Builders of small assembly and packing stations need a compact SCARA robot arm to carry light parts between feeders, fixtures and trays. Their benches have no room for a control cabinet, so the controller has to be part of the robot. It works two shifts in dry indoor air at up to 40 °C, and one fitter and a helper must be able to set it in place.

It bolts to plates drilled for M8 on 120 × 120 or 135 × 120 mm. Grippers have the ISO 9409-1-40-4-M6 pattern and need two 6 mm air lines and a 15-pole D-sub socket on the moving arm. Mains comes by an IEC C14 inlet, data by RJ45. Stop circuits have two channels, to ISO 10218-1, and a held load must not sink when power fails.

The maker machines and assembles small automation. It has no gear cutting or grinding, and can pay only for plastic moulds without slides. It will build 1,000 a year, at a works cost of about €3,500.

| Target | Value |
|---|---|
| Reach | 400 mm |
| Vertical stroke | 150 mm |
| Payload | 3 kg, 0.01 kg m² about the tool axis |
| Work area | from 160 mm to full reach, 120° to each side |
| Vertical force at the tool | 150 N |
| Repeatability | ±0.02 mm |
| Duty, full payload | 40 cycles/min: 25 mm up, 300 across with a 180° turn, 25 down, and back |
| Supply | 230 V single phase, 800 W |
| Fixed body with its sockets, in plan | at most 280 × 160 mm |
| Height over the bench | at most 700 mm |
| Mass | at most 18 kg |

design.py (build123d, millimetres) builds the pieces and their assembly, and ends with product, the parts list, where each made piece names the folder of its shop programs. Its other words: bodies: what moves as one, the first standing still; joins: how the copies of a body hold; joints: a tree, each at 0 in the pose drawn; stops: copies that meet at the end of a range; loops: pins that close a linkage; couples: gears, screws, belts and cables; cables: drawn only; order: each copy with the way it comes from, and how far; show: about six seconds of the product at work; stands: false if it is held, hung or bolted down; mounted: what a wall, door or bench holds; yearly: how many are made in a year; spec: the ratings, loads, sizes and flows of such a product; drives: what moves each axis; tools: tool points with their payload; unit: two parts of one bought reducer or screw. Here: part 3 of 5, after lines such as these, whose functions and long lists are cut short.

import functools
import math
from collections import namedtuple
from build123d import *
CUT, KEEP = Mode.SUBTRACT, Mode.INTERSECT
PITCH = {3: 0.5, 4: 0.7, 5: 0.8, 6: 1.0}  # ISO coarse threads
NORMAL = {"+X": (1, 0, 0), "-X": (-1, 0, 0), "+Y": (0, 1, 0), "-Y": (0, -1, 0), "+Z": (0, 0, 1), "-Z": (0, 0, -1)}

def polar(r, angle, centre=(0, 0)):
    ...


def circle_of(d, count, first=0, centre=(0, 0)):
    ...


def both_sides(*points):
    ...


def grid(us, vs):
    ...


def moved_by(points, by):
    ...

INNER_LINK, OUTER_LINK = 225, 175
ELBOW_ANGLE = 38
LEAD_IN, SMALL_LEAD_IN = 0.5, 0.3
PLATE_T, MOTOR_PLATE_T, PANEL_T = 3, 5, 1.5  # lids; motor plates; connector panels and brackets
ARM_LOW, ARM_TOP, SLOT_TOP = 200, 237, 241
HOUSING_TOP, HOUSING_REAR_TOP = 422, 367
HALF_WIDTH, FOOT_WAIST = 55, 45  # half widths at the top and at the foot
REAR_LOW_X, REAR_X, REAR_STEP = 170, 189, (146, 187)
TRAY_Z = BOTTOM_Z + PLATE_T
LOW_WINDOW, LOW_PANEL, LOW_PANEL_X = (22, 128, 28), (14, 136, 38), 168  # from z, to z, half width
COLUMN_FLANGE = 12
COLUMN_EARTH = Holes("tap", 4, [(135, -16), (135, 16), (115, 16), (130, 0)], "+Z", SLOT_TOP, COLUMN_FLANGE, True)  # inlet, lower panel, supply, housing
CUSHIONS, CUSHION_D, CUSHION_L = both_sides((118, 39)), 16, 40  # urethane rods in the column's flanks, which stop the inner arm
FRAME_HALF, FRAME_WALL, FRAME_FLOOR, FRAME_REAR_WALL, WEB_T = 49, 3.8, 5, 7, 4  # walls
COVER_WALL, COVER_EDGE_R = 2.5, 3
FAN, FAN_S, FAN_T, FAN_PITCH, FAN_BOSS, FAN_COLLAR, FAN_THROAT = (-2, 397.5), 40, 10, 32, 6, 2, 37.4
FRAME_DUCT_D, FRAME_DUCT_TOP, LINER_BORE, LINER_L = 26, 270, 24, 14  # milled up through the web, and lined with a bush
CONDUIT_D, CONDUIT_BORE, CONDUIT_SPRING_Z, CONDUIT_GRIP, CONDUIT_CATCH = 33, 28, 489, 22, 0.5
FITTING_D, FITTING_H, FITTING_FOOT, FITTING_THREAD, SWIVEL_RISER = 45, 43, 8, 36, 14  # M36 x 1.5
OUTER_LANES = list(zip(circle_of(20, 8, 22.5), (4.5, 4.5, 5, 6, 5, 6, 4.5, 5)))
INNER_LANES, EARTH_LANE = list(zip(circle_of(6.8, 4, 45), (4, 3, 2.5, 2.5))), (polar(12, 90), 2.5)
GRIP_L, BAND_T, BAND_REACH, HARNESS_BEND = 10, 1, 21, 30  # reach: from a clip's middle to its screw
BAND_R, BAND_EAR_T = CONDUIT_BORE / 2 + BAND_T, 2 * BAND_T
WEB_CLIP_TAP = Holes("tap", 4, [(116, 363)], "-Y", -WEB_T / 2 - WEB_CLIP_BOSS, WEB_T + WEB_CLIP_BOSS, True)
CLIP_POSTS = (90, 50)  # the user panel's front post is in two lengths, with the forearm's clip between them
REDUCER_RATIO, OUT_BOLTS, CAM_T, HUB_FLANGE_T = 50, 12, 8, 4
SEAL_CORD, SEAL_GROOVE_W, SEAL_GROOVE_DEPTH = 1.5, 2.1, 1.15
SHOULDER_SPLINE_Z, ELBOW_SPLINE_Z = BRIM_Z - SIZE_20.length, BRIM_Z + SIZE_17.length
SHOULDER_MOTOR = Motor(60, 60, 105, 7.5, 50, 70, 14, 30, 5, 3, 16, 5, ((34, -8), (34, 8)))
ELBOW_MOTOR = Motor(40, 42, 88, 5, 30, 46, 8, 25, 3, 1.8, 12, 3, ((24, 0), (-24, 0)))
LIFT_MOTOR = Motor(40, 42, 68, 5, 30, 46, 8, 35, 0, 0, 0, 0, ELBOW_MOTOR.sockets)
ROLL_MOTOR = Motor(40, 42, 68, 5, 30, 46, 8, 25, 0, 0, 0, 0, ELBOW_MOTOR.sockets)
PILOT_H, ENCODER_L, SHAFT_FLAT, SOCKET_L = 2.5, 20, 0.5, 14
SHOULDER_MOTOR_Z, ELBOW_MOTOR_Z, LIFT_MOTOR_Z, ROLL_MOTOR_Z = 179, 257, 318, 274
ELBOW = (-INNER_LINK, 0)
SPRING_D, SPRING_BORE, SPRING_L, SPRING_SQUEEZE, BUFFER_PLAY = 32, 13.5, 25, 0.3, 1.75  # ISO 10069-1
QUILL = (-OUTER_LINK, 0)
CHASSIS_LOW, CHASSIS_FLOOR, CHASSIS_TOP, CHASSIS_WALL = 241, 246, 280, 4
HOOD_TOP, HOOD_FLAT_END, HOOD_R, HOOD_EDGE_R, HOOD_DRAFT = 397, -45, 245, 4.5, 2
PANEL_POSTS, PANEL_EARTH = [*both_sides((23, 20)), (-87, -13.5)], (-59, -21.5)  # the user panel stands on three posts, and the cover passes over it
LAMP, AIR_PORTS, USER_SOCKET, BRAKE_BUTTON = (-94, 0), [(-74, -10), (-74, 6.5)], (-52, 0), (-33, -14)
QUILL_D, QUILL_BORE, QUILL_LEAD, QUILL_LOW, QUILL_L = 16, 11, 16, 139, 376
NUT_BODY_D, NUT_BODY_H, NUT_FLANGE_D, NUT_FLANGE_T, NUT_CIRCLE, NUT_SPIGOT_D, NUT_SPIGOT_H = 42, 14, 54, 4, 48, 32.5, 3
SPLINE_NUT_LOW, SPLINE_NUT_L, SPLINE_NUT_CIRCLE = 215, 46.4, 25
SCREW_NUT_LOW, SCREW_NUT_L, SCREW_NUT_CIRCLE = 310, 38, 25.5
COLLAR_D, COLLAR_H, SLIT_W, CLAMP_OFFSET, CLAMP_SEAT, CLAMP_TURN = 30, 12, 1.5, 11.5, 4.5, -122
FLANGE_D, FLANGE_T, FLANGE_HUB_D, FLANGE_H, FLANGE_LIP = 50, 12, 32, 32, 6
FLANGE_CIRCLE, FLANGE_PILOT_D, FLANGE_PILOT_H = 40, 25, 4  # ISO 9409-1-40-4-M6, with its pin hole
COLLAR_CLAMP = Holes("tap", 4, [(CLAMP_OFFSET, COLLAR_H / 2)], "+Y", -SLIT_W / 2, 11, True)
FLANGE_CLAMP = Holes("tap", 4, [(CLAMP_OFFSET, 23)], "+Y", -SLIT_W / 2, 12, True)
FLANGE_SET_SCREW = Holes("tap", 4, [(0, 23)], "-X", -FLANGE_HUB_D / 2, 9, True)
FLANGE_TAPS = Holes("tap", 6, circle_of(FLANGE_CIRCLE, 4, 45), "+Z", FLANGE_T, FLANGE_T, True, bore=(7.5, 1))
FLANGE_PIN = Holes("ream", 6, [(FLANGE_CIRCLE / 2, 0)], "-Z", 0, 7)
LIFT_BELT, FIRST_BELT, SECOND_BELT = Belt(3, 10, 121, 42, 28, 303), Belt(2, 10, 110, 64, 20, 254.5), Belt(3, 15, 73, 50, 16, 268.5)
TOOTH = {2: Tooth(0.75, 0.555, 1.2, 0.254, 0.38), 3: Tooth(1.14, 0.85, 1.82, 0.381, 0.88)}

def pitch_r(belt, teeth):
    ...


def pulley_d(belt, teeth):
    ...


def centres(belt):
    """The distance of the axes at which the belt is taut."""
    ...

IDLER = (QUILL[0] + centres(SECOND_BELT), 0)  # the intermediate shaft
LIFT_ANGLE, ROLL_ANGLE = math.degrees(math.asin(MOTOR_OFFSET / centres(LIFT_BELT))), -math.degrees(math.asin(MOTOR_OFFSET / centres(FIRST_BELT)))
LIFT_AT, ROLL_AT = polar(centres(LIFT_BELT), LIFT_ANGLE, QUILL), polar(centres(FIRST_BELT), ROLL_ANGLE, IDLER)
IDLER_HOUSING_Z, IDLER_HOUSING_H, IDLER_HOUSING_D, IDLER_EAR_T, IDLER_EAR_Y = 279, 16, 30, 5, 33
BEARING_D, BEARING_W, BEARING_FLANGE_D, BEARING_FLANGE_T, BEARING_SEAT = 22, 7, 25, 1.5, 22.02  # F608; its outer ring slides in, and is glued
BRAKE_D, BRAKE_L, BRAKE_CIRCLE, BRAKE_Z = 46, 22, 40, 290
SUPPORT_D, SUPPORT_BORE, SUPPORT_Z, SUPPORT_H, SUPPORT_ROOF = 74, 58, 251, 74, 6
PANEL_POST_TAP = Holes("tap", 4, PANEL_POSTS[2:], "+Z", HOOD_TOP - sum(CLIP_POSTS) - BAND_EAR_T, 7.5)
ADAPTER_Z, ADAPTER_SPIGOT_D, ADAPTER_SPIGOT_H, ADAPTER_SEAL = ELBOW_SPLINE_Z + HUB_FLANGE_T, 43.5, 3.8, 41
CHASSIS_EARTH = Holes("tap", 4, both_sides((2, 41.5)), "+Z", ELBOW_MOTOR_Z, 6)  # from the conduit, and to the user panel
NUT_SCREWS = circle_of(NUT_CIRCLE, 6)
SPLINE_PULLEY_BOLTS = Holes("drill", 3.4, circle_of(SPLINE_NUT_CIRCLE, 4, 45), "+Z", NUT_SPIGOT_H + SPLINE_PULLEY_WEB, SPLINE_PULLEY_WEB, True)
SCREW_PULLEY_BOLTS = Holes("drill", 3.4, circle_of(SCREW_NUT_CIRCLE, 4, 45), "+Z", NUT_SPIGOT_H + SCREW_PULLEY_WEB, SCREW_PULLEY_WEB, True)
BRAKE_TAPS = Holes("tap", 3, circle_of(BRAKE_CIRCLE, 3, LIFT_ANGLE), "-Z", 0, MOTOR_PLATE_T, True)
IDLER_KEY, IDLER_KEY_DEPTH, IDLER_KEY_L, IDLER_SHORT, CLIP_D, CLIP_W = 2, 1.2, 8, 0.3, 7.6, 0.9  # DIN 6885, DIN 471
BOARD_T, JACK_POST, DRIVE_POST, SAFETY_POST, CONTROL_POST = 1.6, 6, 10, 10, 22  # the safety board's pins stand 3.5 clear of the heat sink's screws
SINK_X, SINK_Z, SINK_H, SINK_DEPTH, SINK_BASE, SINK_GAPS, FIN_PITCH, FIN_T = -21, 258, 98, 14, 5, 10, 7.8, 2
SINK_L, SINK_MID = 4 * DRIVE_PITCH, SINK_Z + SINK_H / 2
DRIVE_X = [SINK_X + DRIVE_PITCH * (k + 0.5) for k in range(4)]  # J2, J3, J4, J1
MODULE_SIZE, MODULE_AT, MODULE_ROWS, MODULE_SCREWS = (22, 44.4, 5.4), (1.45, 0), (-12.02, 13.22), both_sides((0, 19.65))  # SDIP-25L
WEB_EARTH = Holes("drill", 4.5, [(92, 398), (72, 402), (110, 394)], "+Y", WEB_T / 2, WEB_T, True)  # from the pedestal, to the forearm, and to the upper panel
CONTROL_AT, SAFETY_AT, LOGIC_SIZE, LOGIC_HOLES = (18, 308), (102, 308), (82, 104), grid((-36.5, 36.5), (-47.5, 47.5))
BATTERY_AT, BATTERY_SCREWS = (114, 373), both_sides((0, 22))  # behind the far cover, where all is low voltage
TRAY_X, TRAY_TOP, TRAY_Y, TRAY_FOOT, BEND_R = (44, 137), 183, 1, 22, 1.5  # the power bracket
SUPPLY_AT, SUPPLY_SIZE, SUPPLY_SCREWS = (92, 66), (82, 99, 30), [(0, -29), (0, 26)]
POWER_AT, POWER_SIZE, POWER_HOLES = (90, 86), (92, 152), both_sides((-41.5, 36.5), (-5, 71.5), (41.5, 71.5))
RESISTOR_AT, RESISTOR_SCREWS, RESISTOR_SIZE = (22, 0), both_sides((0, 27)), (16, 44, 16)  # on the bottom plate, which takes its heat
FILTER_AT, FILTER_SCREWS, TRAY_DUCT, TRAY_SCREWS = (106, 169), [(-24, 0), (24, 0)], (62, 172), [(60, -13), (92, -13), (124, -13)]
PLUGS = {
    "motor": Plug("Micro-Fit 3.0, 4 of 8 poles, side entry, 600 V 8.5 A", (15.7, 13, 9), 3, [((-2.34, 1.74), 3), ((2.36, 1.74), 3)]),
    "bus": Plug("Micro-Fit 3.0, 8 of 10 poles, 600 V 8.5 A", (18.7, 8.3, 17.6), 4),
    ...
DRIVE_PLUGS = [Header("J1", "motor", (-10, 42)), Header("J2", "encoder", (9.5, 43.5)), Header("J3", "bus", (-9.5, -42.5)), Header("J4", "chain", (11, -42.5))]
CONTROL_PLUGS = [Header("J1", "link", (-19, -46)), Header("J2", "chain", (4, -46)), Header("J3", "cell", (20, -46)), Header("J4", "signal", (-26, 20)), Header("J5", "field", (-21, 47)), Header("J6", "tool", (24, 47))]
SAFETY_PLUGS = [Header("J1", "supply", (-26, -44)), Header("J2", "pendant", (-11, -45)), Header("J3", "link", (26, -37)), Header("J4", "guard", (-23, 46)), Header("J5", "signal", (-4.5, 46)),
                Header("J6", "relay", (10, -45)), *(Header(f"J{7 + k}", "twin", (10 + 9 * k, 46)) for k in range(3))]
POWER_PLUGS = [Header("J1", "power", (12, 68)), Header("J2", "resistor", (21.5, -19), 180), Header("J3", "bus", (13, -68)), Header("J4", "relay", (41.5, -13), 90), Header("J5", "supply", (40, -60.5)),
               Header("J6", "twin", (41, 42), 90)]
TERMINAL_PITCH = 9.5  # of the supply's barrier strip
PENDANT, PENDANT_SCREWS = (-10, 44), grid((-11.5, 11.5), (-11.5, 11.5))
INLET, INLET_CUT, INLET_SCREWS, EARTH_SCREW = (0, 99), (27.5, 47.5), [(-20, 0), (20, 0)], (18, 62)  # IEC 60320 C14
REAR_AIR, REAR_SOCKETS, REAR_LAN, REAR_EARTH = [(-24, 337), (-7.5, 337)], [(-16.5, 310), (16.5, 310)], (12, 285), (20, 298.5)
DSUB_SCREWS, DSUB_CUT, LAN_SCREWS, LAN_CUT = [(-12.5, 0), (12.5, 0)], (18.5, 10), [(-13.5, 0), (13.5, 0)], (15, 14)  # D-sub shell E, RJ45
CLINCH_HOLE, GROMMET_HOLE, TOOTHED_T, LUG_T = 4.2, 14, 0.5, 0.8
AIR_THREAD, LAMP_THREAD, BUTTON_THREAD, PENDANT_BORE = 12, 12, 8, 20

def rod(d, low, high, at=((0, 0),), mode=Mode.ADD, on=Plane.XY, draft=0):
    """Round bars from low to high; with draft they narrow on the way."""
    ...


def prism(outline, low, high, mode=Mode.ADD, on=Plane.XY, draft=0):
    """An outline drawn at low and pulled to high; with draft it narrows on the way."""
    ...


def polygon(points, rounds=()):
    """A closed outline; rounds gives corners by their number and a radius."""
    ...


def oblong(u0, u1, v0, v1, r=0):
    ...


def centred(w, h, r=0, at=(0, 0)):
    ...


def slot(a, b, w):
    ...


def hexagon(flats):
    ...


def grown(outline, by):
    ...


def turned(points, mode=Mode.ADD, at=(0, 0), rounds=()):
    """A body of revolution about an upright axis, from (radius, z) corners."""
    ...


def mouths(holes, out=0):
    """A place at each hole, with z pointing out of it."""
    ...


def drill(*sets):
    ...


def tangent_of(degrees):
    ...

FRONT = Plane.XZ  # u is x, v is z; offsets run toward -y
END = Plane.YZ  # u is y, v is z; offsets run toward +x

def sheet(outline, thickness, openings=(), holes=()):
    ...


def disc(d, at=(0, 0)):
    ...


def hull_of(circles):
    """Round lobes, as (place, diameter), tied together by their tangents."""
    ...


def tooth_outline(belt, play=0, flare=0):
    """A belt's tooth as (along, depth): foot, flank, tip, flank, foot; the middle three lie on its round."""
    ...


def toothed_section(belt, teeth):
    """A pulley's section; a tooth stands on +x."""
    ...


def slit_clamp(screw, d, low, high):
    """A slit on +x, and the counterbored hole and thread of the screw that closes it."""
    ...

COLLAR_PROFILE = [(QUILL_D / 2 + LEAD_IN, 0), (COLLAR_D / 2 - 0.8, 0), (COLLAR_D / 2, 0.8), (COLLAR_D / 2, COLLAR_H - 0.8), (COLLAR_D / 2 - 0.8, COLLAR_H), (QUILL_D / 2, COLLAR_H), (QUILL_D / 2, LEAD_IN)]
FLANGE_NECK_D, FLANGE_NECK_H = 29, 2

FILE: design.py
FLANGE_PROFILE = [(FLANGE_PILOT_D / 2 + LEAD_IN, 0), (FLANGE_D / 2 - 0.8, 0), (FLANGE_D / 2, 0.8), (FLANGE_D / 2, FLANGE_T - 0.8), (FLANGE_D / 2 - 0.8, FLANGE_T), (FLANGE_NECK_D / 2, FLANGE_T), (FLANGE_NECK_D / 2, FLANGE_T + FLANGE_NECK_H),
                  (FLANGE_HUB_D / 2, FLANGE_T + FLANGE_NECK_H), (FLANGE_HUB_D / 2, FLANGE_H - 0.8), (FLANGE_HUB_D / 2 - 0.8, FLANGE_H), (QUILL_D / 2 + LEAD_IN, FLANGE_H), (QUILL_D / 2, FLANGE_H - LEAD_IN), (QUILL_D / 2, FLANGE_LIP), (QUILL_BORE / 2, FLANGE_LIP),
                  (QUILL_BORE / 2, FLANGE_PILOT_H), (FLANGE_PILOT_D / 2, FLANGE_PILOT_H), (FLANGE_PILOT_D / 2, LEAD_IN)]


def make_top_collar():
    with BuildPart() as collar:
        turned(COLLAR_PROFILE)
        slit_clamp(COLLAR_CLAMP, COLLAR_D, 0, COLLAR_H)
    return collar.part


def make_tool_flange():
    with BuildPart() as flange:
        turned(FLANGE_PROFILE)
        prism(oblong(0, FLANGE_D, -FLANGE_D, FLANGE_D), FLANGE_T, FLANGE_T + FLANGE_NECK_H, CUT)  # frees the jaws from the disc, which stays whole
        slit_clamp(FLANGE_CLAMP, FLANGE_D, FLANGE_T, FLANGE_H)
        drill(FLANGE_TAPS, FLANGE_PIN, FLANGE_SET_SCREW)
    return flange.part


# ---- Standard parts

@functools.cache
def screw(kind, d, length):
    """ISO 4762 cap, ISO 7380 button, ISO 10642 sunk or ISO 4026 set screw, or a tapping screw; the shank points to -z."""
    r, key = d / 2, {2.9: 2, 3: 2.5, 4: 3, 5: 4, 6: 5}[d]
    tip = [(r, 0.12 * d - length), (0.38 * d, -length), (0, -length)]
    with BuildPart() as part:
        if kind == "cap":
            head, top = {3: 5.5, 4: 7, 5: 8.5, 6: 10}[d] / 2, d
            turned([(0, top), (0.9 * head, top), (head, 0.9 * top), (head, 0), (r, 0), *tip])
        elif kind in ("button", "tapping"):
            head, top, key = 0.95 * d, 0.55 * d, 0.62 * d
            turned([(0, top), (0.45 * head, top), (0.75 * head, 0.72 * top), (head, 0.15 * top), (head, 0), (r, 0), *tip])
        elif kind == "sunk":
            head, top, key = 1.12 * d, 0, 0.62 * d
            turned([(0, 0), (head, 0), (r, r - head), *tip])
        else:
            top, key = 0, d / 2
            turned([(0, 0), (r, 0), *tip])
        prism(hexagon(key), top, top - 0.45 * d, CUT)
    return part.part


@functools.cache
def ring(bore, d, height):
    with BuildPart() as part:
        rod(d, 0, height)
        rod(bore, 0, height, mode=CUT)
    return part.part


@functools.cache
def dowel(d, length):
    with BuildPart() as part:
        turned([(0, 0), (0.4 * d, 0), (d / 2, 0.1 * d), (d / 2, length - 0.1 * d), (0.4 * d, length), (0, length)])
    return part.part


@functools.cache
def thin_nut(d, flats, height):
    with BuildPart() as part:
        prism(hexagon(flats), 0, height)
        rod(d, 0, height, mode=CUT)
    return part.part


@functools.cache
def standoff(height, stud, d=3):
    with BuildPart() as part:
        prism(hexagon({3: 5, 4: 7}[d]), 0, height)
        rod(d, 0, -stud)
        rod(d, height, standoff_floor(height), mode=CUT)
    return part.part


def standoff_floor(height):
    return max(1, height - 10)


def o_ring(bore):
    with BuildPart() as part:
        Torus((bore + SEAL_CORD) / 2, SEAL_CORD / 2)
    return part.part


def parallel_key(width, length):
    """DIN 6885 A; its underside is x = 0, its middle z = 0."""
    with BuildPart() as part:
        prism(slot((0, (width - length) / 2), (0, (length - width) / 2), width), 0, width, on=END)
    return part.part


def make_bearing_outer():
    with BuildPart() as part:
        rod(BEARING_D, 0, BEARING_W)
        rod(BEARING_FLANGE_D, 0, BEARING_FLANGE_T)
        rod(12.16, 0, BEARING_W, mode=CUT)
    return part.part


def make_circlip():
    with BuildPart() as part:
        turned([(CLIP_D / 2, 0), (5.2, 0), (5.2, 0.8), (CLIP_D / 2, 0.8)])
        prism(oblong(4.2, 7, -2.6, 2.6, 1), 0, 0.8)
        prism(oblong(0, 8, -0.4, 0.4), 0, 0.8, CUT)
        rod(1.2, 0, 0.8, both_sides((5.8, 1.5)), CUT)
    return part.part


# ---- Bought units of the drives

def rotor_span(motor):
    return -motor.flange_t - 6, ENCODER_L + 8 - motor.length


def motor_case(motor):
    body_end, screws, (front, rear) = ENCODER_L - motor.length, circle_of(motor.circle, 4, 45), rotor_span(motor)
    with BuildPart() as case:
        prism(centred(motor.side, motor.side), 0, body_end)
        turned([(0, 0), (0.65 * motor.side, 0), (0.65 * motor.side, -motor.flange_t), (motor.body_d / 2, -motor.flange_t), (motor.body_d / 2, body_end), (0, body_end)], KEEP)
        rod(8.4, -motor.flange_t, body_end, screws, CUT)
        rod(4.5, 0, -motor.flange_t, screws, CUT)
        rod(motor.pilot - 0.02, 0, PILOT_H)
        rod(motor.shaft_d + 0.04, PILOT_H, body_end, mode=CUT)
        rod(motor.side / 2 + 1, front + 0.05, rear - 0.05, mode=CUT)
    return case.part

def motor_encoder(motor):
    """The absolute encoder under its cap, with the keyed plugs for power and signals."""
    with BuildPart() as cap:
        turned([(0, ENCODER_L - motor.length), (motor.side / 2 - 2, ENCODER_L - motor.length), (motor.side / 2 - 2, -motor.length), (0, -motor.length)], rounds={2: 2})
        for x, y in motor.sockets:
            prism(oblong(*sorted((x / 2, x + math.copysign(4, x))), y - 6, y + 6, 1), 2 - motor.length, 2 + SOCKET_L - motor.length)
        rod(motor.shaft_d + 0.04, ENCODER_L - motor.length, 8 - motor.length, mode=CUT)
    return cap.part


def key_middle(motor):
    return motor.shaft_l - 1.5 - motor.key_l / 2


def motor_rotor(motor):
    r = motor.shaft_d / 2 - 0.01
    with BuildPart() as rotor:
        turned([(0, 10 - motor.length), (r, 10 - motor.length), (r, motor.shaft_l - 0.4), (r - 0.4, motor.shaft_l), (0, motor.shaft_l)])
        rod(motor.side / 2, *rotor_span(motor))
        if motor.key_w:
            add(Pos(motor.shaft_d / 2 - motor.key_depth, 0, key_middle(motor)) * parallel_key(motor.key_w, motor.key_l), mode=CUT)
            rod(motor.end_screw, motor.shaft_l, motor.shaft_l - 12, mode=CUT)
        else:
            prism(oblong(motor.shaft_d / 2 - SHAFT_FLAT, 10, -5, 5), PILOT_H + 0.5, motor.shaft_l, CUT)
    return rotor.part


def race(size):
    """The crossed rollers' track: radius, height, and the half diagonal of a roller."""
    return size.spline_d / 2 + 0.5, (size.spline_t + size.length - size.brim_t) / 2, 2.5


def circular_spline(size):
    """The toothed ring, with the inner ring of the output bearing."""
    (r, z, roller), top, teeth = race(size), size.length - size.brim_t - 0.5, size.teeth_d / 2
    with BuildPart() as part:
        turned([(teeth + 0.05, 0), (size.spline_d / 2 - 0.3, 0), (size.spline_d / 2 - 0.01, 0.3), (size.spline_d / 2 - 0.01, size.spline_t), (r, size.spline_t), (r, z - roller), (r + roller, z), (r, z + roller), (r, top), (teeth + 1.2, top), (teeth + 1.2, size.spline_t), (teeth + 0.05, size.spline_t)])
        rod(3, 0, size.spline_t, circle_of(size.in_circle, size.in_count, size.in_first), CUT)
    return part.part


def output_ring(size):
    (r, z, roller), low, top = race(size), size.spline_t + 0.5, size.length - size.brim_t
    with BuildPart() as part:
        turned([(r + 0.05, low), (size.ring_d / 2 - 0.01, low), (size.ring_d / 2 - 0.01, top), (r + 0.05, top), (r + 0.05, z + roller), (r + roller + 0.05, z), (r + 0.05, z - roller)])
        rod(3, top, top - 9, circle_of(size.out_circle, OUT_BOLTS), CUT)
    return part.part


def flexspline(size):
    teeth, brim, outer = size.teeth_d / 2, size.length - size.brim_t, size.ring_d / 2 - 0.01
    with BuildPart() as part:
        turned([(teeth - 0.65, 0.5), (teeth, 0.5), (teeth, brim), (outer, brim), (outer, size.length - 0.3), (outer - 0.3, size.length), (size.out_seal / 2 - 1.5, size.length), (size.out_seal / 2 - 1.5, brim + 0.65), (teeth - 0.65, brim + 0.65)])
        rod(3.4, brim, size.length, circle_of(size.out_circle, OUT_BOLTS), CUT)
    return part.part


def wave_generator(size):
    """Its ellipse is drawn as a circle of the same girth"""
    r = size.teeth_d / 2 - 0.7
    with BuildPart() as part:
        turned([(size.hub_d / 2, 0), (r - 5, 0), (r - 5, 1), (r - 1.2, 1), (r - 1.2, 0.5), (r, 0.5), (r, CAM_T - 0.5), (r - 1.2, CAM_T - 0.5), (r - 1.2, CAM_T - 1), (r - 5, CAM_T - 1), (r - 5, CAM_T), (size.hub_d / 2, CAM_T)])
        rod(3.4, 0, CAM_T, circle_of(size.hub_circle, 4, 45), CUT)
    return part.part


SPLINE_GROOVES, SPLINE_GROOVE_D = circle_of(QUILL_D + 1, 2, 90), 3


def make_quill():
    """Hollow shaft with two spline grooves and a flat for the tool flange; its ball track isn't drawn"""
    r = QUILL_D / 2 - 0.01
    with BuildPart() as part:
        turned([(QUILL_BORE / 2, 0), (r - LEAD_IN, 0), (r, LEAD_IN), (r, QUILL_L - LEAD_IN), (r - LEAD_IN, QUILL_L), (QUILL_BORE / 2, QUILL_L)])
        rod(SPLINE_GROOVE_D, 0, QUILL_L, SPLINE_GROOVES, CUT)
        prism(oblong(-10, SHAFT_FLAT - QUILL_D / 2, -5, 5), 0, FLANGE_H - FLANGE_LIP - 3, CUT)
    return part.part


def make_nut_ring():
    """The outer ring of a rotary nut's support bearing; z = 0 is its flange's seat."""
    r, mid = NUT_SPIGOT_D / 2 + 0.04, (NUT_BODY_H - NUT_FLANGE_T) / 2
    with BuildPart() as part:
        turned([(r, -NUT_FLANGE_T), (NUT_FLANGE_D / 2, -NUT_FLANGE_T), (NUT_FLANGE_D / 2, 0), (NUT_BODY_D / 2 - 0.01, 0), (NUT_BODY_D / 2 - 0.01, NUT_BODY_H - 0.3), (NUT_BODY_D / 2 - 0.3, NUT_BODY_H), (r, NUT_BODY_H), (r, mid + 6.05), (r + 2, mid + 6.05), (r + 2, mid - 6.05), (r, mid - 6.05)])
        rod(3.4, 0, -NUT_FLANGE_T, NUT_SCREWS, CUT)
    return part.part


def rotary_nut(length, seat_z, screws, face, splined):
    r, mid = NUT_SPIGOT_D / 2 - 0.01, seat_z + (NUT_BODY_H - NUT_FLANGE_T) / 2
    with BuildPart() as part:
        rod(2 * r, 0, length)
        rod(2 * r + 4, mid - 6, mid + 6)
        rod(QUILL_D + 0.04, 0, length, mode=CUT)
        if splined:
            rod(SPLINE_GROOVE_D - 0.06, 0, length, SPLINE_GROOVES)
        rod(3, face, abs(face - 7), screws, CUT)
    return part.part


SCREW_NUT_SEAT = SUPPORT_Z + SUPPORT_H - SUPPORT_ROOF


def make_spline_nut():
    return rotary_nut(SPLINE_NUT_L, CHASSIS_LOW - SPLINE_NUT_LOW, SPLINE_PULLEY_BOLTS.at, SPLINE_NUT_L, True)


def make_screw_nut():
    return rotary_nut(SCREW_NUT_L, SCREW_NUT_SEAT - SCREW_NUT_LOW, SCREW_PULLEY_BOLTS.at, 0, False)


MOTOR_PULLEY_HUB = 5.5


def pulley_screw_z(belt):
    return belt.width / 2 + 1.5 + MOTOR_PULLEY_HUB / 2


def motor_pulley(belt):
    """A flanged pulley with a set screw on +x; z = 0 is the belt's middle."""
    d, half = pulley_d(belt, belt.small), belt.width / 2 + 0.5
    with BuildPart() as part:
        prism(toothed_section(belt, belt.small), -half, half)
        rod(d + 3.5, -half - 1, -half)
        rod(d + 3.5, half, half + 1)
        rod(16, half + 1, half + 1 + MOTOR_PULLEY_HUB)
        rod(8, -half - 1, half + 1 + MOTOR_PULLEY_HUB, mode=CUT)
        rod(3, 0, 9, [(0, pulley_screw_z(belt))], CUT, on=END)
    return part.part


def belt_run(belt):
    """Radii of both pulleys, the angle at which the belt leaves them, and the length of a straight run."""
    big, small, c = pitch_r(belt, belt.large), pitch_r(belt, belt.small), centres(belt)
    lean = math.asin((big - small) / c)
    return big, small, math.pi / 2 - lean, c * math.cos(lean)


def first_tooth(belt, turn):
    """How far along the belt a tooth lies, if the large pulley is turned so far from the line of centres."""
    big, _, leave, _ = belt_run(belt)
    return big * (leave - math.radians(turn + 180 / belt.large)) % belt.pitch


def small_pulley_turn(belt, turn):
    """The turn from the line of centres at which the small pulley meshes."""
    _, small, leave, run = belt_run(belt)
    return (math.degrees(leave - (first_tooth(belt, turn) - run) / small) - 180 / belt.small) % (360 / belt.small)


def timing_belt(belt, turn):
    """Round the large pulley at the origin and the small one on +x."""
    (big, small, leave, run), c = belt_run(belt), centres(belt)

    def at(s, h):
        s %= belt.pitch * belt.teeth
        if s < run:
            return (big + h) * math.cos(leave) + s * math.sin(leave), (big + h) * math.sin(leave) - s * math.cos(leave)
        if s < run + 2 * leave * small:
            return polar(small + h, math.degrees(leave - (s - run) / small), (c, 0))
        if s < 2 * run + 2 * leave * small:
            x, y = at(2 * run + 2 * leave * small - s, h)
            return x, -y
        return polar(big + h, -math.degrees(leave + (s - 2 * run - 2 * leave * small) / big))

    tooth, first = TOOTH[belt.pitch], first_tooth(belt, turn)
    teeth = [[at(first + k * belt.pitch + u * (1 + (tooth.cord + depth) / big), 0.02 - tooth.cord - depth) for u, depth in tooth_outline(belt)] for k in range(belt.teeth)]
    with BuildSketch() as inside:
        with BuildLine():
            for (a, b, tip, d, e), following in zip(teeth, teeth[1:] + teeth[:1]):
                ThreePointArc(b, tip, d)
                Polyline(d, e, *following[:2])
        make_face()
    with BuildPart() as part:
        prism(hull_of([((0, 0), 2 * (big + tooth.back)), ((c, 0), 2 * (small + tooth.back))]), -belt.width / 2, belt.width / 2)
        prism(inside.sketch, -belt.width / 2, belt.width / 2, CUT)
    return part.part


def make_brake_body():
    """Coil and armature; it hangs from z = 0 on three sleeves."""
    with BuildPart() as part:
        turned([(6.5, -4), (BRAKE_D / 2 - 0.5, -4), (BRAKE_D / 2 - 0.5, -6.5), (BRAKE_D / 2, -6.5), (BRAKE_D / 2, 0.5 - BRAKE_L), (BRAKE_D / 2 - 0.5, -BRAKE_L), (6.5, -BRAKE_L)])
        rod(5, 0, -4, BRAKE_TAPS.at)
        rod(3.2, 0, -BRAKE_L, BRAKE_TAPS.at, CUT)
    return part.part


def make_brake_disc():
    with BuildPart() as part:
        rod(33, -0.03, -3.97)
        rod(12, -0.03, -8)
        with BuildPart(mode=CUT):
            Cylinder(LIFT_MOTOR.shaft_d / 2, 20)
            prism(oblong(LIFT_MOTOR.shaft_d / 2 - SHAFT_FLAT + 0.01, 10, -10, 10), -10, 10, CUT)
    return part.part


def make_elbow_buffer():
    with BuildPart() as part:
        turned([(SPRING_BORE / 2, 0), (SPRING_D / 2 + 0.1, 0), (SPRING_D / 2 + 0.1, SPRING_L - 0.6), (SPRING_D / 2 - 0.5, SPRING_L), (SPRING_BORE / 2, SPRING_L)])
    return part.part


def make_shoulder_buffer():
    with BuildPart() as part:
        turned([(0, 0), (CUSHION_D / 2 - 0.5, 0), (CUSHION_D / 2 + 0.1, 0.6), (CUSHION_D / 2 + 0.1, CUSHION_L), (0, CUSHION_L)])
    return part.part


# ---- Conduit

FITTING_STUD, FITTING_NECK, CATCH_Z = 10, 10, FITTING_H - 14


def make_fitting_foot():
    with BuildPart() as part:
        turned([(CONDUIT_BORE / 2, -FITTING_STUD), (FITTING_THREAD / 2, -FITTING_STUD), (FITTING_THREAD / 2, 0), (FITTING_D / 2, 0), (FITTING_D / 2, FITTING_FOOT), (17.5, FITTING_FOOT), (17.5, FITTING_FOOT + 6),
                (19, FITTING_FOOT + 6), (19, FITTING_FOOT + FITTING_NECK), (CONDUIT_BORE / 2, FITTING_FOOT + FITTING_NECK)])
    return part.part


def make_fitting_swivel():
    low, r, stop = FITTING_FOOT + 0.1, FITTING_D / 2, FITTING_H - CONDUIT_GRIP
    with BuildPart() as part:
        turned([(17.6, low), (r, low), (r, FITTING_H - 0.6), (r - 0.6, FITTING_H), (CONDUIT_D / 2, FITTING_H), (CONDUIT_D / 2, CATCH_Z + 2), (CONDUIT_D / 2 - CONDUIT_CATCH, CATCH_Z + 0.5),
                (CONDUIT_D / 2 - CONDUIT_CATCH, CATCH_Z), (CONDUIT_D / 2, CATCH_Z), (CONDUIT_D / 2, stop), (CONDUIT_BORE / 2, stop), (CONDUIT_BORE / 2, low + FITTING_NECK),
                (19.1, low + FITTING_NECK), (19.1, low + 5.8), (17.6, low + 5.8)])
        for z, reach in ((FITTING_H - 10, 2.2), (FITTING_H - 16, 2.2), (FITTING_FOOT + 5, 0.6)):  # windows of the clips that grip the conduit
            prism(disc(FITTING_D + 2) - disc(FITTING_D - 2 * reach) - centred(7, 60) - centred(60, 7), z - 1, z + 1, CUT)
    return part.part


def make_fitting_riser():
    r, thread = FITTING_D / 2, FITTING_THREAD / 2
    with BuildPart() as part:
        turned([(CONDUIT_BORE / 2, -FITTING_STUD), (thread, -FITTING_STUD), (thread, 0), (r, 0), (r, SWIVEL_RISER - 2), (r + 0.6, SWIVEL_RISER - 1), (r, SWIVEL_RISER), (thread, SWIVEL_RISER), (thread, 2.5), (CONDUIT_BORE / 2, 2.5)])
    return part.part


def make_cable_grip():
    """Squeezed by its clip, it keeps the twist of the harness off the plugs."""
    return sheet(disc(CONDUIT_BORE + 0.3), GRIP_L, [disc(d, place) for place, d in (*OUTER_LANES, *INNER_LANES, EARTH_LANE)])


def make_harness_clip():
    """Its ear lies on z = 0, with the screw at the origin and the loop toward +y."""
    with BuildPart() as part:
        rod(2 * BAND_R, -GRIP_L / 2, GRIP_L / 2, [(BAND_REACH, BAND_R)], on=END)
        prism(oblong(-GRIP_L / 2, GRIP_L / 2, -GRIP_L / 2, BAND_REACH), 0, BAND_EAR_T)
        rod(CONDUIT_BORE, -GRIP_L / 2, GRIP_L / 2, [(BAND_REACH, BAND_R)], CUT, on=END)
        rod(4.3, 0, BAND_EAR_T, mode=CUT)
    return part.part


SHOULDER_FITTING_Z, ELBOW_FITTING_Z = HOUSING_TOP + SWIVEL_RISER, HOOD_TOP + PANEL_T


def make_conduit():
    """The arch; z = 0 is where it springs, its legs stand on the two joint axes. It is drawn stiff"""
    with BuildPart() as part:
        revolve(disc(CONDUIT_D) - disc(CONDUIT_BORE), Axis((-INNER_LINK / 2, 0, 0), (0, -1, 0)), 180)
        for place, z in (((0, 0), SHOULDER_FITTING_Z), (ELBOW, ELBOW_FITTING_Z)):
            prism(disc(CONDUIT_D, place) - disc(CONDUIT_BORE, place), 0, z + FITTING_H - CONDUIT_GRIP - CONDUIT_SPRING_Z)
            groove = z + CATCH_Z - CONDUIT_SPRING_Z  # where the fitting's clips catch
            prism(disc(CONDUIT_D + 1, place) - disc(CONDUIT_D - 2 * CONDUIT_CATCH - 0.1, place), groove - 0.05, groove + 2, CUT)
    return part.part


# ---- Bought electrics; panel parts have z = 0 on the panel's outer face

@functools.cache
def plug(kind):
    w, depth, h = PLUGS[kind].size
    with BuildPart() as part:
        prism(centred(w, depth), 0, 0.65 * h)
        prism(centred(w - 1.6, depth - 1.4), 0.65 * h, h)
        prism(centred(3, 1.4, at=(0, (1.4 - depth) / 2)), 0.65 * h, 0.9 * h)  # key and latch
    return part.part


def make_power_module():
    """Six IGBTs with their gate drivers, under the drive board; each row of pins is drawn as one strip"""
    w, length, h = MODULE_SIZE
    with BuildPart() as part:
        prism(centred(w, length, 1, MODULE_AT), -DRIVE_POST, h - DRIVE_POST)
        rod(3.2, -DRIVE_POST, 0, moved_by(MODULE_SCREWS, MODULE_AT), CUT)
        for x in MODULE_ROWS:
            prism(oblong(*sorted((x, MODULE_AT[0])), -21.5, 21.5) - centred(w - 1, length, at=MODULE_AT), 3 - DRIVE_POST, 3.5 - DRIVE_POST)
            prism(centred(0.5, 43, at=(x, 0)), 3 - DRIVE_POST, 0)
    return part.part


def axial_fan(side, thickness, pitch):
    """Its struts are at z = 0."""
    hub, tip = side / 4, side / 2 - 2.4
    with BuildPart() as part:
        prism(centred(side, side, 3), 0, thickness)
        rod(side - 2.6, 0, thickness, mode=CUT)
        rod(3.4, 0, thickness, grid((-pitch / 2, pitch / 2), (-pitch / 2, pitch / 2)), CUT)
        rod(2 * hub, 0, thickness - 0.5)
        for turn in (30, 150, 270):
            prism(Rot(0, 0, turn) * oblong(0, side / 2 - 0.5, -1, 1), 0, 1.5)
        with Locations(*(Rot(0, 0, k * 360 / 7) * Pos((hub + tip - 1) / 2, 0, 0.57 * thickness) * Rot(35, 0, 0) for k in range(7))):
            Box(tip - hub + 1, 0.9 * thickness, 0.8)
    return part.part


def make_supply():
    """Its base is z = 0; the five terminals are at +y."""
    w, length, h = SUPPLY_SIZE
    with BuildPart() as part:
        prism(centred(w, length), 0, h)
        prism(oblong(-w / 2 + 1, w / 2 - 1, length / 2 - 15, length / 2), 6, h, CUT)
        rod(4, h, h - 1, grid(range(-28, 29, 8), range(-40, 25, 8)), CUT)
        rod(3, 0, 5, SUPPLY_SCREWS, CUT)
    return part.part


def make_supply_terminals():
    """Five screws between barriers: live, neutral, earth, 0 V and 24 V."""
    y = SUPPLY_SIZE[1] / 2 - 7
    with BuildPart() as part:
        prism(centred(5 * TERMINAL_PITCH + 1, 12, at=(0, y)), 6, 21)
        for k in range(-2, 3):
            prism(centred(TERMINAL_PITCH - 1, 12, at=(TERMINAL_PITCH * k, y)), 16, 21, CUT)
            rod(6, 16, 18, [(TERMINAL_PITCH * k, y)])
    return part.part


EAR_T = 2


def flanged_box(length, w, h, screws):
    with BuildPart() as part:
        prism(centred(length, w, 2), 0, h)
        prism(slot(*screws, 9), 0, EAR_T)
        rod(3.4, 0, EAR_T, screws, CUT)
    return part.part


FILTER_SIZE, FILTER_BLOCK = (30, 26, 22), 4


def make_filter_terminals():
    """The insulated block on one end of the line filter."""
    length, w, h = FILTER_SIZE
    with BuildPart() as part:
        prism(oblong(length / 2, length / 2 + FILTER_BLOCK, 2 - w / 2, w / 2 - 2), EAR_T + 0.5, h)
    return part.part


def make_battery_holder():
    with BuildPart() as part:
        add(flanged_box(17, 32, 12, BATTERY_SCREWS))
        rod(14.5, -12.5, 12.5, [(0, 9)], CUT, on=FRONT)
        prism(centred(14.3, 25), 10, 12, CUT)
        prism(centred(20, 15), 3, 12, CUT)  # room for finger and thumb
    return part.part


def make_cell():
    with BuildPart() as part:
        rod(14.5, -12.5, 11.5)
        rod(5, 11.5, 12.5)
    return part.part


INLET_TABS = [(6.5, 13), (11.5, 13), (-3, -13)]  # live, neutral, earth


def make_inlet():
    with BuildPart() as part:
        prism(centred(31, 51.5, 2), 0, 3)
        prism(slot(*INLET_SCREWS, 10), 0, 2)
        prism(centred(INLET_CUT[0] - 0.4, INLET_CUT[1] - 0.4, 1), 0, -19)
        prism(polygon([(-12, -21.5), (12, -21.5), (12, -10), (7.5, -5.5), (-7.5, -5.5), (-12, -10)]), 3, -14, CUT)
        for place in ((-7, -15.5), (7, -15.5), (0, -11.5)):
            prism(centred(2, 4, at=place), -14, -1)
        prism(centred(22, 7, 0.5, (0, 0.5)), 3, 2.4, CUT)  # fuse drawer
        prism(centred(19, 12, 1, (0, 15)), 3, 5)  # rocker
        rod(3.4, 0, 2, INLET_SCREWS, CUT)
        for place in INLET_TABS:
            prism(centred(0.8, 4.8, at=place), -19, -24)
    return part.part


LUG_BARREL, LUG_H = (0, 7.5), 10


def make_earth_lug():
    with BuildPart() as part:
        prism(hull_of([((0, 0), 8), (LUG_BARREL, 4)]), 0, LUG_T)
        rod(4, LUG_T, LUG_H, [LUG_BARREL])
        rod(2.5, LUG_H, 3, [LUG_BARREL], CUT)
        rod(4.3, 0, LUG_T, mode=CUT)
    return part.part


def make_toothed_washer():
    with BuildPart() as part:
        rod(8, 0, TOOTHED_T)
        rod(4.3, 0, TOOTHED_T, mode=CUT)
        rod(1.2, 0, TOOTHED_T, circle_of(7.6, 8), CUT)
    return part.part


def make_clinch_nut():
    with BuildPart() as part:
        turned([(1.5, -0.9), (CLINCH_HOLE / 2, -0.9), (CLINCH_HOLE / 2, 0), (3.15, 0), (3.15, 1.5), (1.5, 1.5)])
    return part.part


def make_grommet():
    r = GROMMET_HOLE / 2
    with BuildPart() as part:
        turned([(5, -2), (r + 2, -2), (r + 2, 0), (r, 0), (r, PANEL_T), (r + 2, PANEL_T), (r + 2, PANEL_T + 2), (5, PANEL_T + 2)], rounds={0: 1, 1: 1.5, 6: 1.5, 7: 1})
    return part.part


def make_duct_liner():
    """A slit bush that springs into the frame's duct; z = 0 is the frame's underside."""
    r = FRAME_DUCT_D / 2
    with BuildPart() as part:
        turned([(LINER_BORE / 2, 0), (r + LEAD_IN, 0), (r, LEAD_IN), (r, LINER_L), (LINER_BORE / 2, LINER_L)], rounds={4: 0.8})
    return part.part


def make_pendant_socket():
    with BuildPart() as part:
        prism(centred(30, 30, 3), 0, 4)
        rod(PENDANT_BORE, 0, -14)
        rod(22, 4, 16)
        rod(17, 16, 7, mode=CUT)
        rod(3.4, 0, 4, PENDANT_SCREWS, CUT)
    return part.part


def make_pendant_cap():
    with BuildPart() as part:
        turned([(11, 10), (14, 10), (14, 18), (12.5, 20), (4, 20), (4, 22.5), (2.5, 23.5), (0, 23.5), (0, 16), (11, 16)])
        rod(3, 10, 20, circle_of(30, 12), CUT)
    return part.part


def dsub(male):
    """A socket of 15 poles, or a plug of 9 pins."""
    shell = polygon([(-7.6, -4), (7.6, -4), (8.8, 4), (-8.8, 4)], {k: 2 for k in range(4)})
    with BuildPart() as part:
        prism(centred(30.8, 12.5, 1), -PANEL_T, -PANEL_T - 2)
        prism(centred(19, 10.5, 2), -PANEL_T - 2, -PANEL_T - 6)
        prism(shell, -PANEL_T, 5)
        if male:
            prism(grown(shell, -0.5), 0, 5, CUT)
            rod(1, 0, 4.5, [(1.37 * k, 1.42 * (-1) ** k) for k in range(-4, 5)])
        else:
            rod(1, 5, 1, grid((-4.6, -2.3, 0, 2.3, 4.6), (-2, 0, 2)), CUT)
        rod(3, 0, -PANEL_T - 2, DSUB_SCREWS, CUT)
    return part.part


def make_lan_socket():
    with BuildPart() as part:
        prism(centred(34, 16, 2), -PANEL_T, -PANEL_T - 5)
        prism(centred(18, 16, 1), -PANEL_T, -22)
        prism(centred(11.8, 7, at=(0, 1)), -PANEL_T, -15, CUT)
        prism(centred(4, 4, at=(0, -3.5)), -PANEL_T, -15, CUT)
        rod(3, 0, -PANEL_T - 5, LAN_SCREWS, CUT)
    return part.part


AIR_L = 17


def make_air_fitting():
    with BuildPart() as part:
        prism(hexagon(14), 0, 3)
        turned([(3, -AIR_L), (5, -AIR_L), (5, -10), (AIR_THREAD / 2, -10), (AIR_THREAD / 2, 3), (4.2, 3), (4.2, 6), (5.4, 6), (5.4, 8.5), (3, 8.5)])
        rod(6, -AIR_L, 8.5, mode=CUT)
    return part.part


def make_lamp():
    with BuildPart() as part:
        turned([(0, -16), (LAMP_THREAD / 2, -16), (LAMP_THREAD / 2, 0), (9.5, 0), (9.5, 11), (8.5, 12), (7, 12), (7, 8), (0, 8)])
    return part.part


def make_lamp_dome():
    with BuildPart() as part:
        turned([(0, 8.5), (7.02, 8.5), (7.02, 12), (8.3, 12), (8.3, 20), (0, 20)], rounds={4: 7.7})
    return part.part


def make_button():
    with BuildPart() as part:
        turned([(0, -15), (BUTTON_THREAD / 2, -15), (BUTTON_THREAD / 2, 0), (6, 0), (6, 6), (4, 6), (4, 10), (0, 10)], rounds={6: 1})
    return part.part


# ---- Where things stand

def bends(corners, radius):
    """Straight runs from corner to corner: place and direction at both ends of the way and of each bend."""
    points = [Vector(p) for p in corners]
    runs = [(b - a).normalized() for a, b in zip(points, points[1:])]
    marks = [(points[0], runs[0])]
    for corner, before, after in zip(points[1:], runs, runs[1:]):
        reach = radius * tangent_of(before.get_angle(after) / 2)
        marks += [(corner - before * reach, before), (corner + after * reach, after)]
    return [*marks, (points[-1], runs[-1])]


def carried(corners, across):
    """Frames along the harness's middle, with z along it; x starts as across, and isn't twisted on the way."""
    frames, across = [], Vector(across)
    for place, run in bends(corners, HARNESS_BEND):
        if frames and frames[-1].z_dir.get_angle(run) > 0.1:
            across = across.rotate(Axis((0, 0, 0), frames[-1].z_dir.cross(run)), frames[-1].z_dir.get_angle(run))
        frames.append(Plane(place, across, run))
    return [frame.location for frame in frames]


def up(z, at=(0, 0), turn=0):
    return Pos(*at, z) * Rot(0, 0, turn)


def spot(frame, *point):
    return (frame * Pos(*point)).position


def way(frame, *direction):
    return spot(frame, *direction) - frame.position


def each(frame, points, z=0, turn=Location()):
    return [frame * Pos(*p, z) * turn for p in points]


def heads(holes, out=0, frame=Location()):
    return [frame * place for place in mouths(holes, out)]


FLIP, SIDEWAYS = Rot(180, 0, 0), Rot(0, 90, 0)
FORE = up(0, ELBOW, ELBOW_ANGLE)
BACK = Plane((0, 0, 0), (-1, 0, 0), (0, 1, 0))  # seen from the far side: u is -x, v is z
SHOULDER_UNIT, ELBOW_UNIT, ELBOW_OUTPUT = up(SHOULDER_SPLINE_Z), FORE * up(ELBOW_SPLINE_Z) * FLIP, up(ELBOW_SPLINE_Z, ELBOW) * FLIP
SHOULDER_CASE, ELBOW_CASE = up(SHOULDER_MOTOR_Z), FORE * up(ELBOW_MOTOR_Z) * FLIP
LIFT_CASE, ROLL_CASE = FORE * up(LIFT_MOTOR_Z, LIFT_AT) * FLIP, FORE * up(ROLL_MOTOR_Z, ROLL_AT) * FLIP
IDLER_TURN = small_pulley_turn(SECOND_BELT, CLAMP_TURN)
ON_QUILL, ON_NUT, ON_IDLER = FORE * up(0, QUILL, CLAMP_TURN), FORE * up(0, QUILL), FORE * up(0, IDLER, IDLER_TURN)
BEARINGS = [ON_IDLER * up(IDLER_HOUSING_Z), ON_IDLER * up(IDLER_HOUSING_Z + IDLER_HOUSING_H) * FLIP]
ON_LIFT = FORE * up(0, LIFT_AT, LIFT_ANGLE + small_pulley_turn(LIFT_BELT, -LIFT_ANGLE))
ON_ROLL = FORE * up(0, ROLL_AT, ROLL_ANGLE + small_pulley_turn(FIRST_BELT, IDLER_TURN - ROLL_ANGLE))
SCREW_PULLEY_AT = ON_NUT * up(SCREW_NUT_LOW + NUT_SPIGOT_H) * FLIP
LIFT_PLATE_AT, MOUNT_AT, SUPPORT_AT = FORE * up(BRAKE_Z, LIFT_AT), FORE * up(BRAKE_Z + MOTOR_PLATE_T, LIFT_AT), ON_NUT * up(SUPPORT_Z)
SINK_AT, TRAY_AT = Pos(SINK_X, -WEB_T / 2, SINK_MID), Pos(0, TRAY_Y, TRAY_Z)
DRIVES = [FRONT.offset(WEB_T / 2 + SINK_DEPTH + DRIVE_POST).location * Pos(x, SINK_MID) for x in DRIVE_X]
CONTROLLER, SAFETY = (BACK.offset(WEB_T / 2 + post).location * Pos(-x, z) for (x, z), post in ((CONTROL_AT, CONTROL_POST), (SAFETY_AT, SAFETY_POST)))
ON_WEB = BACK.offset(WEB_T / 2).location
CLINCH_L = 8
POWER = FRONT.offset(CLINCH_L - TRAY_Y - PANEL_T).location * Pos(*POWER_AT)
SUPPLY, FILTER = (BACK.offset(TRAY_Y + PANEL_T).location * Pos(-x, z) for x, z in (SUPPLY_AT, FILTER_AT))
RESISTOR, BATTERY = up(TRAY_Z, RESISTOR_AT), ON_WEB * up(0, (-BATTERY_AT[0], BATTERY_AT[1]), 90)
ADAPTER_AT, POST_H, POST_STUD = FORE * up(ADAPTER_Z), (HOOD_TOP - ELBOW_MOTOR_Z) // 2, 6
LOWER, UPPER, USER = END.offset(LOW_PANEL_X + PANEL_T).location, END.offset(REAR_X).location, FORE * up(ELBOW_FITTING_Z)
FAN_FACE = HALF_WIDTH - COVER_WALL - FAN_BOSS - FAN_T
FANS = [FRONT.offset(FAN_FACE).location * Pos(*FAN), BACK.offset(FAN_FACE).location * Pos(-FAN[0], FAN[1])]
FITTINGS = [up(SHOULDER_FITTING_Z), USER]
SWIVELS = [up(SHOULDER_FITTING_Z), up(ELBOW_FITTING_Z, ELBOW, 45)]
CLIP_EAR_Z, (CLIP_X, CLIP_Y) = PANEL_POST_TAP.face + CLIP_POSTS[0], PANEL_POST_TAP.at[0]
CLIPS = [FRONT.offset(-WEB_CLIP_TAP.face).location * Pos(*WEB_CLIP_TAP.at[0]), FORE * up(CLIP_EAR_Z, (CLIP_X, CLIP_Y), 180)]
# The harness's middle: from the housing's grip up into the fitting, over the arch, and down to the forearm's grip. It is untwisted with both joints at 0, and its bends give it slack
LEAVES_WEB_X, PASSES_MOTOR_X = 52, -45
GRIP_END_1, GRIP_END_2 = (spot(clip, GRIP_L / 2, BAND_REACH, BAND_R) for clip in CLIPS)
HOUSING_RUN = [frame * Rot(0, 180, 0) for frame in carried([(0, 0, SHOULDER_FITTING_Z), (0, 0, GRIP_END_1.Z), (LEAVES_WEB_X, GRIP_END_1.Y, GRIP_END_1.Z), GRIP_END_1], (-1, 0, 0))[::-1]]
ARCH_RUN = [Pos(-INNER_LINK / 2, 0, CONDUIT_SPRING_Z) * Rot(0, -a, 0) * up(0, (INNER_LINK / 2, 0), -ELBOW_ANGLE * a / 180) for a in range(0, 181, 30)]
FOREARM_RUN = carried([(*ELBOW, ELBOW_FITTING_Z), (*ELBOW, GRIP_END_2.Z), spot(FORE, PASSES_MOTOR_X, CLIP_Y - BAND_REACH, GRIP_END_2.Z), GRIP_END_2], way(FORE, -1, 0, 0))
GRIPS = [HOUSING_RUN[0], FOREARM_RUN[-1] * up(-GRIP_L)]
AIR_FITTINGS = each(UPPER, REAR_AIR) + each(USER, AIR_PORTS, 0, Rot(0, 0, 90))
DSUBS = each(UPPER, REAR_SOCKETS) + each(USER, [USER_SOCKET], 0, Rot(0, 0, 90))
# One wire to each lug, on bare metal. On studs: lower panel, housing frame, user panel, upper panel; on screws: column, forearm chassis
EARTH_STUDS = [(LOWER * up(-PANEL_T, EARTH_SCREW) * Rot(0, 180, 0), PANEL_T), *((ON_WEB * up(0, (-x, z), 180), WEB_T) for x, z in WEB_EARTH.at),
               (USER * up(-PANEL_T, PANEL_EARTH, 90) * Rot(0, 180, 0), PANEL_T), (UPPER * up(-PANEL_T, REAR_EARTH, -90) * Rot(0, 180, 0), PANEL_T)]
EARTH_SEATS = [*(up(SLOT_TOP - COLUMN_FLANGE, at, turn) * FLIP for at, turn in zip(COLUMN_EARTH.at, (0, 180, -90, 90))), *(FORE * up(CHASSIS_EARTH.face, at, -90) for at in CHASSIS_EARTH.at)]
EARTH_POINTS = [place for place, _ in EARTH_STUDS] + EARTH_SEATS
LOWER_LUG, WEB_LUGS, USER_LUG, UPPER_LUG, COLUMN_LUGS, CHASSIS_LUGS = EARTH_POINTS[0], EARTH_POINTS[1:4], *EARTH_POINTS[4:6], EARTH_SEATS[:4], EARTH_SEATS[4:]
BOARDS = [*((place, DRIVE_PLUGS) for place in DRIVES), (CONTROLLER, CONTROL_PLUGS), (SAFETY, SAFETY_PLUGS), (POWER, POWER_PLUGS)]


def plugs(kind):
    return [board * up(BOARD_T, header.at, header.turn) for board, headers in BOARDS for header in headers if header.kind == kind]


# ---- Words for the product

CASTING, BAR, LID = "aluminium A356", "aluminium 6061-T6", "aluminium 5052-H32"

WHITE, WHITE_PLASTIC, BLACK, QUILL_STEEL = "white paint", "white plastic", "#232323 plastic", "stainless steel"
SHOULDER_SERVO = "AC servo motor 400 W 200 V 2.8 A, 1.27 N m, 5000 rpm, 60 mm flange on a round body 60 across, keyed shaft with oil seal, 17-bit multi-turn absolute encoder"
ELBOW_SERVO = "AC servo motor 150 W 200 V 1.5 A, 0.48 N m, 6000 rpm, 40 mm flange, keyed shaft with oil seal, 17-bit multi-turn absolute encoder"
LIFT_SERVO = "AC servo motor 100 W 200 V 1.1 A, 0.32 N m, 6000 rpm, 40 mm flange, 35 mm shaft with flat, 17-bit multi-turn absolute encoder"
ROLL_SERVO = "AC servo motor 100 W 200 V 1.1 A, 0.32 N m, 6000 rpm, 40 mm flange, 25 mm shaft with flat, 17-bit multi-turn absolute encoder"
SHOULDER_REDUCER = "strain wave reducer, hat unit 20 with crossed roller bearing and lip seal, 50 to 1, 25 N m"
ELBOW_REDUCER = "strain wave reducer, hat unit 17 with crossed roller bearing and lip seal, 50 to 1, 16 N m"
SCREW_SPLINE = "ball screw and spline 16 x 16 with rotary nuts, C5, 376 long"
BRAKE = "spring-applied brake 0.5 N m, 24 V 7 W, bore 8 with flat"
SWIVEL = "swivel conduit fitting M36 x 1.5"
SUPPLY_UNIT, LINE_FILTER = "enclosed power supply 24 V 50 W, 2.2 A, with two M3 threads 5 deep in its base", "mains line filter 250 V 10 A with terminal blocks"
SIGNAL_LAMP, BALL_BEARING = "LED signal lamp 24 V 0.5 W with dome lens, M12 x 1", "flanged ball bearing F608ZZ, 8 x 22 x 7"
TOOTHED_WASHER = "toothed lock washer 4.3 x 8, DIN 6797 A"
UP, DOWN, NEAR, FAR, REAR, AHEAD = (NORMAL[k] for k in ("+Z", "-Z", "-Y", "+Y", "+X", "-X"))


def made(folder, material, finish):
    return {"folder": folder, "material": material, "finish": finish}


def bought(name, material, finish, grams, listed=None, **more):
    return {"bought": name, "material": material, "finish": finish, "grams": grams, **({"threads": listed} if listed else {}), **more}


def threads(d, at, z0, z1, pitch=None, male=False):
    return [{"male": male, "d": d, "pitch": pitch or PITCH[d], "from": [x, y, z0], "to": [x, y, z1]} for x, y in at]


def standoff_threads(height, stud, d=3):
    return threads(d, [(0, 0)], standoff_floor(height), height) + threads(d, [(0, 0)], 0, -stud, male=True)


def end_thread(motor):
    return threads(motor.end_screw, [(0, 0)], motor.shaft_l, motor.shaft_l - 12)


def ring_threads(size):
    return threads(3, circle_of(size.out_circle, OUT_BOLTS), size.length - size.brim_t, size.length - size.brim_t - 9)


def pulley_thread(belt):
    return [{"male": False, "d": 3, "pitch": PITCH[3], "from": [4, 0, pulley_screw_z(belt)], "to": [8, 0, pulley_screw_z(belt)]}]


def copies(name, count, first=1):
    return [f"{name}-{first + k}" for k in range(count)]


def put(side, *names, travel=30):
    return {"put": list(names), "from": side, "travel": travel}


def group(name, first, *steps):
    return {"group": name, "steps": [{"put": first if isinstance(first, list) else [first]}, *steps]}


def hinge(name, on, moves, at, span=None):
    return {"name": name, "type": "hinge", "on": on, "moves": moves, "at": at, "axis": UP, **({"range": span} if span else {})}


def plug_names(board):
    """The copies of the plugs on one of BOARDS."""
    before = [header.kind for _, headers in BOARDS[:board] for header in headers]
    own = [header.kind for header in BOARDS[board][1]]
    return [f"{kind.title()} plug-{(before + own[:k + 1]).count(kind)}" for k, kind in enumerate(own)]


BOARD_NAMES = [*copies("Drive board", 4), "Controller board-1", "Safety board-1", "Power board-1"]


def board_group(k):
    return group(f"board {k + 1}", BOARD_NAMES[k], put(way(BOARDS[k][0], 0, 0, 1), *plug_names(k)), *([put(FAR, f"Power module-{k + 1}")] if k < 4 else []))


def hub_group(joint, frame):
    side = way(frame, 0, 0, 1)
    return [{"put": [f"{joint} motor-1", f"{joint} encoder-1", f"{joint} rotor-1"]}, put(way(frame, 1, 0, 0), f"{joint} key-1"), put(side, f"{joint} hub-1"), put(way(frame, 0, 1, 0), f"{joint} set screw-1"),
            put(side, f"{joint} end washer-1"), put(side, f"{joint} end screw-1")]


def pulley_group(axis, frame):
    return group(f"{axis.lower()} motor", [f"{axis} motor-1", f"{axis} encoder-1", f"{axis} rotor-1"], put(DOWN, f"{axis} pulley-1", travel=40), put(way(frame, 1, 0, 0), f"{axis} pulley screw-1"))


def earth_steps(numbers, outside, inside):
    return [put(side, *(f"{name}-{n}" for n in numbers), travel=55) for side, name in ((outside, "Earth screw"), (inside, "Toothed washer"), (inside, "Earth lug"), (inside, "Earth nut"))]


def lug_steps(numbers, side, travel):
    return [put(side, *(f"{name}-{n + after}" for n in numbers), travel=travel) for name, after in (("Toothed washer", len(EARTH_STUDS)), ("Earth lug", len(EARTH_STUDS)), ("Lug screw", 0))]


def looped(belt):
    """An endless belt is laid slack over one pulley; the other is lowered into it later, and its plate slid out"""
    return {"put": [belt], "in_place": "threaded"}


def reducer(joint):
    return [f"{joint} {part}-1" for part in ("circular spline", "bearing ring", "flexspline")]


# ---- Cables and air tubes

BEND_RATIO, CORE_D = 3.3, 2.3  # radius to diameter; a mains core of 0.75 mm2
POWER_LEAD, SIGNAL_LEAD, FLAT_LEAD, MAINS_LEAD, AIR_TUBE = "orange rubber", "green rubber", "grey plastic", "black rubber", "blue plastic"
PLUG_EXIT_Y, SOCKET_EXIT = -32, 25


def leg(body, d, corners):
    return [[body, place, run] for place, run in bends(corners, BEND_RATIO * d)]


def lead(d, finish, *corners, body="base"):
    return {"d": d, "finish": finish, "through": leg(body, d, corners)}


def harness(finish, lane, in_housing, before, beyond, in_forearm):
    """From the housing over the arch into the forearm, in one lane from grip to grip; it turns into the lane so far before the first, and out of it so far beyond the second."""
    place, d = lane
    loose = [[body, spot(frame, *place, 0), way(frame, 0, 0, 1)] for body, run in (("base", HOUSING_RUN[1:]), ("conduit", ARCH_RUN), ("forearm", FOREARM_RUN[:-1])) for frame in run]
    entry, leaving = [spot(HOUSING_RUN[0], *place, z) for z in (-before, 0)], [spot(FOREARM_RUN[-1], *place, z) for z in (0, beyond)]
    return {"d": d, "finish": finish, "through": leg("base", d, [*in_housing, *entry]) + loose + leg("forearm", d, leaving + [spot(FORE, *p) for p in in_forearm])}


def plug_top(board, k, aside=0, above=0):
    place, headers = BOARDS[board]
    return spot(place * up(BOARD_T, headers[k].at, headers[k].turn), aside, above, PLUGS[headers[k].kind].size[2])


def out_of(board, k, y, aside=0, above=0):
    """Straight out of an upright plug, as far as y."""
    top = plug_top(board, k, aside, above)
    return [top, Vector(top.X, y, top.Z)]


def up_from(board, k, z):
    """Out of a drive board's motor or encoder plug, up to z."""
    x = plug_top(board, k).X
    return [(x, PLUG_EXIT_Y, SINK_Z + SINK_H), (x, PLUG_EXIT_Y, z)]


def into(place, z, end):
    return [(*place, z), (*place, end)]


def off_tab(k, run):
    return [TABS[k], TABS[k] - (run, 0, 0)]


def into_filter(k, run):
    return [(FILTER_IN_X + x, TABS[k].Y + 1, FILTER_AT[1]) for x in (run, 0)]


def out_of_lug(lug, run, frame=Location()):
    return [spot(frame.inverse() * lug, *LUG_BARREL, LUG_H + z) for z in (0, run)]


def sockets_of(centre):
    return moved_by([(SOCKET_EXIT, 0), (-SOCKET_EXIT, 0)], centre)


J2_SOCKETS, J3_SOCKETS, J4_SOCKETS = sockets_of((0, 0)), sockets_of(LIFT_AT), sockets_of(ROLL_AT)
J2_PLUG_Z, J4_PLUG_Z, J3_PLUG_Z = ELBOW_MOTOR_Z + ELBOW_MOTOR.length - 2, ROLL_MOTOR_Z + ROLL_MOTOR.length - 2 - SOCKET_L, LIFT_MOTOR_Z + LIFT_MOTOR.length - 2 - SOCKET_L
J1_PLUG_Z, J1_SOCKETS = SHOULDER_MOTOR_Z - SHOULDER_MOTOR.length + 2 + SOCKET_L, SHOULDER_MOTOR.sockets
ON_CONTROLLER, ON_SAFETY, ON_POWER = 4, 5, 6  # numbers in BOARDS
AIR_END_X, AIR_END_Z, DSUB_END_X = REAR_X - AIR_L, ELBOW_FITTING_Z - AIR_L, REAR_X - PANEL_T - 6
FILTER_REACH = FILTER_SIZE[0] / 2 + FILTER_BLOCK
FILTER_IN_X, FILTER_OUT_X, TERMINAL_Y, TERMINAL_Z = FILTER_AT[0] + FILTER_REACH, FILTER_AT[0] - FILTER_REACH, 20.5, SUPPLY_AT[1] + SUPPLY_SIZE[1] / 2 - 4
TERMINAL_X = [SUPPLY_AT[0] + TERMINAL_PITCH * k for k in range(-2, 3)]  # L, N, earth, 0 V, 24 V
BRAKE_LEAD = [(*polar(r, -64, LIFT_AT), BRAKE_Z - 12) for r in (36, BRAKE_D / 2)]
TABS, MAINS_CORES = [spot(LOWER * Pos(*INLET), *tab, -24) for tab in INLET_TABS], ("brown plastic", "blue plastic")
PAIR, EARTH_LEAD = ((-1, "red plastic"), (1, "black plastic")), "green plastic"
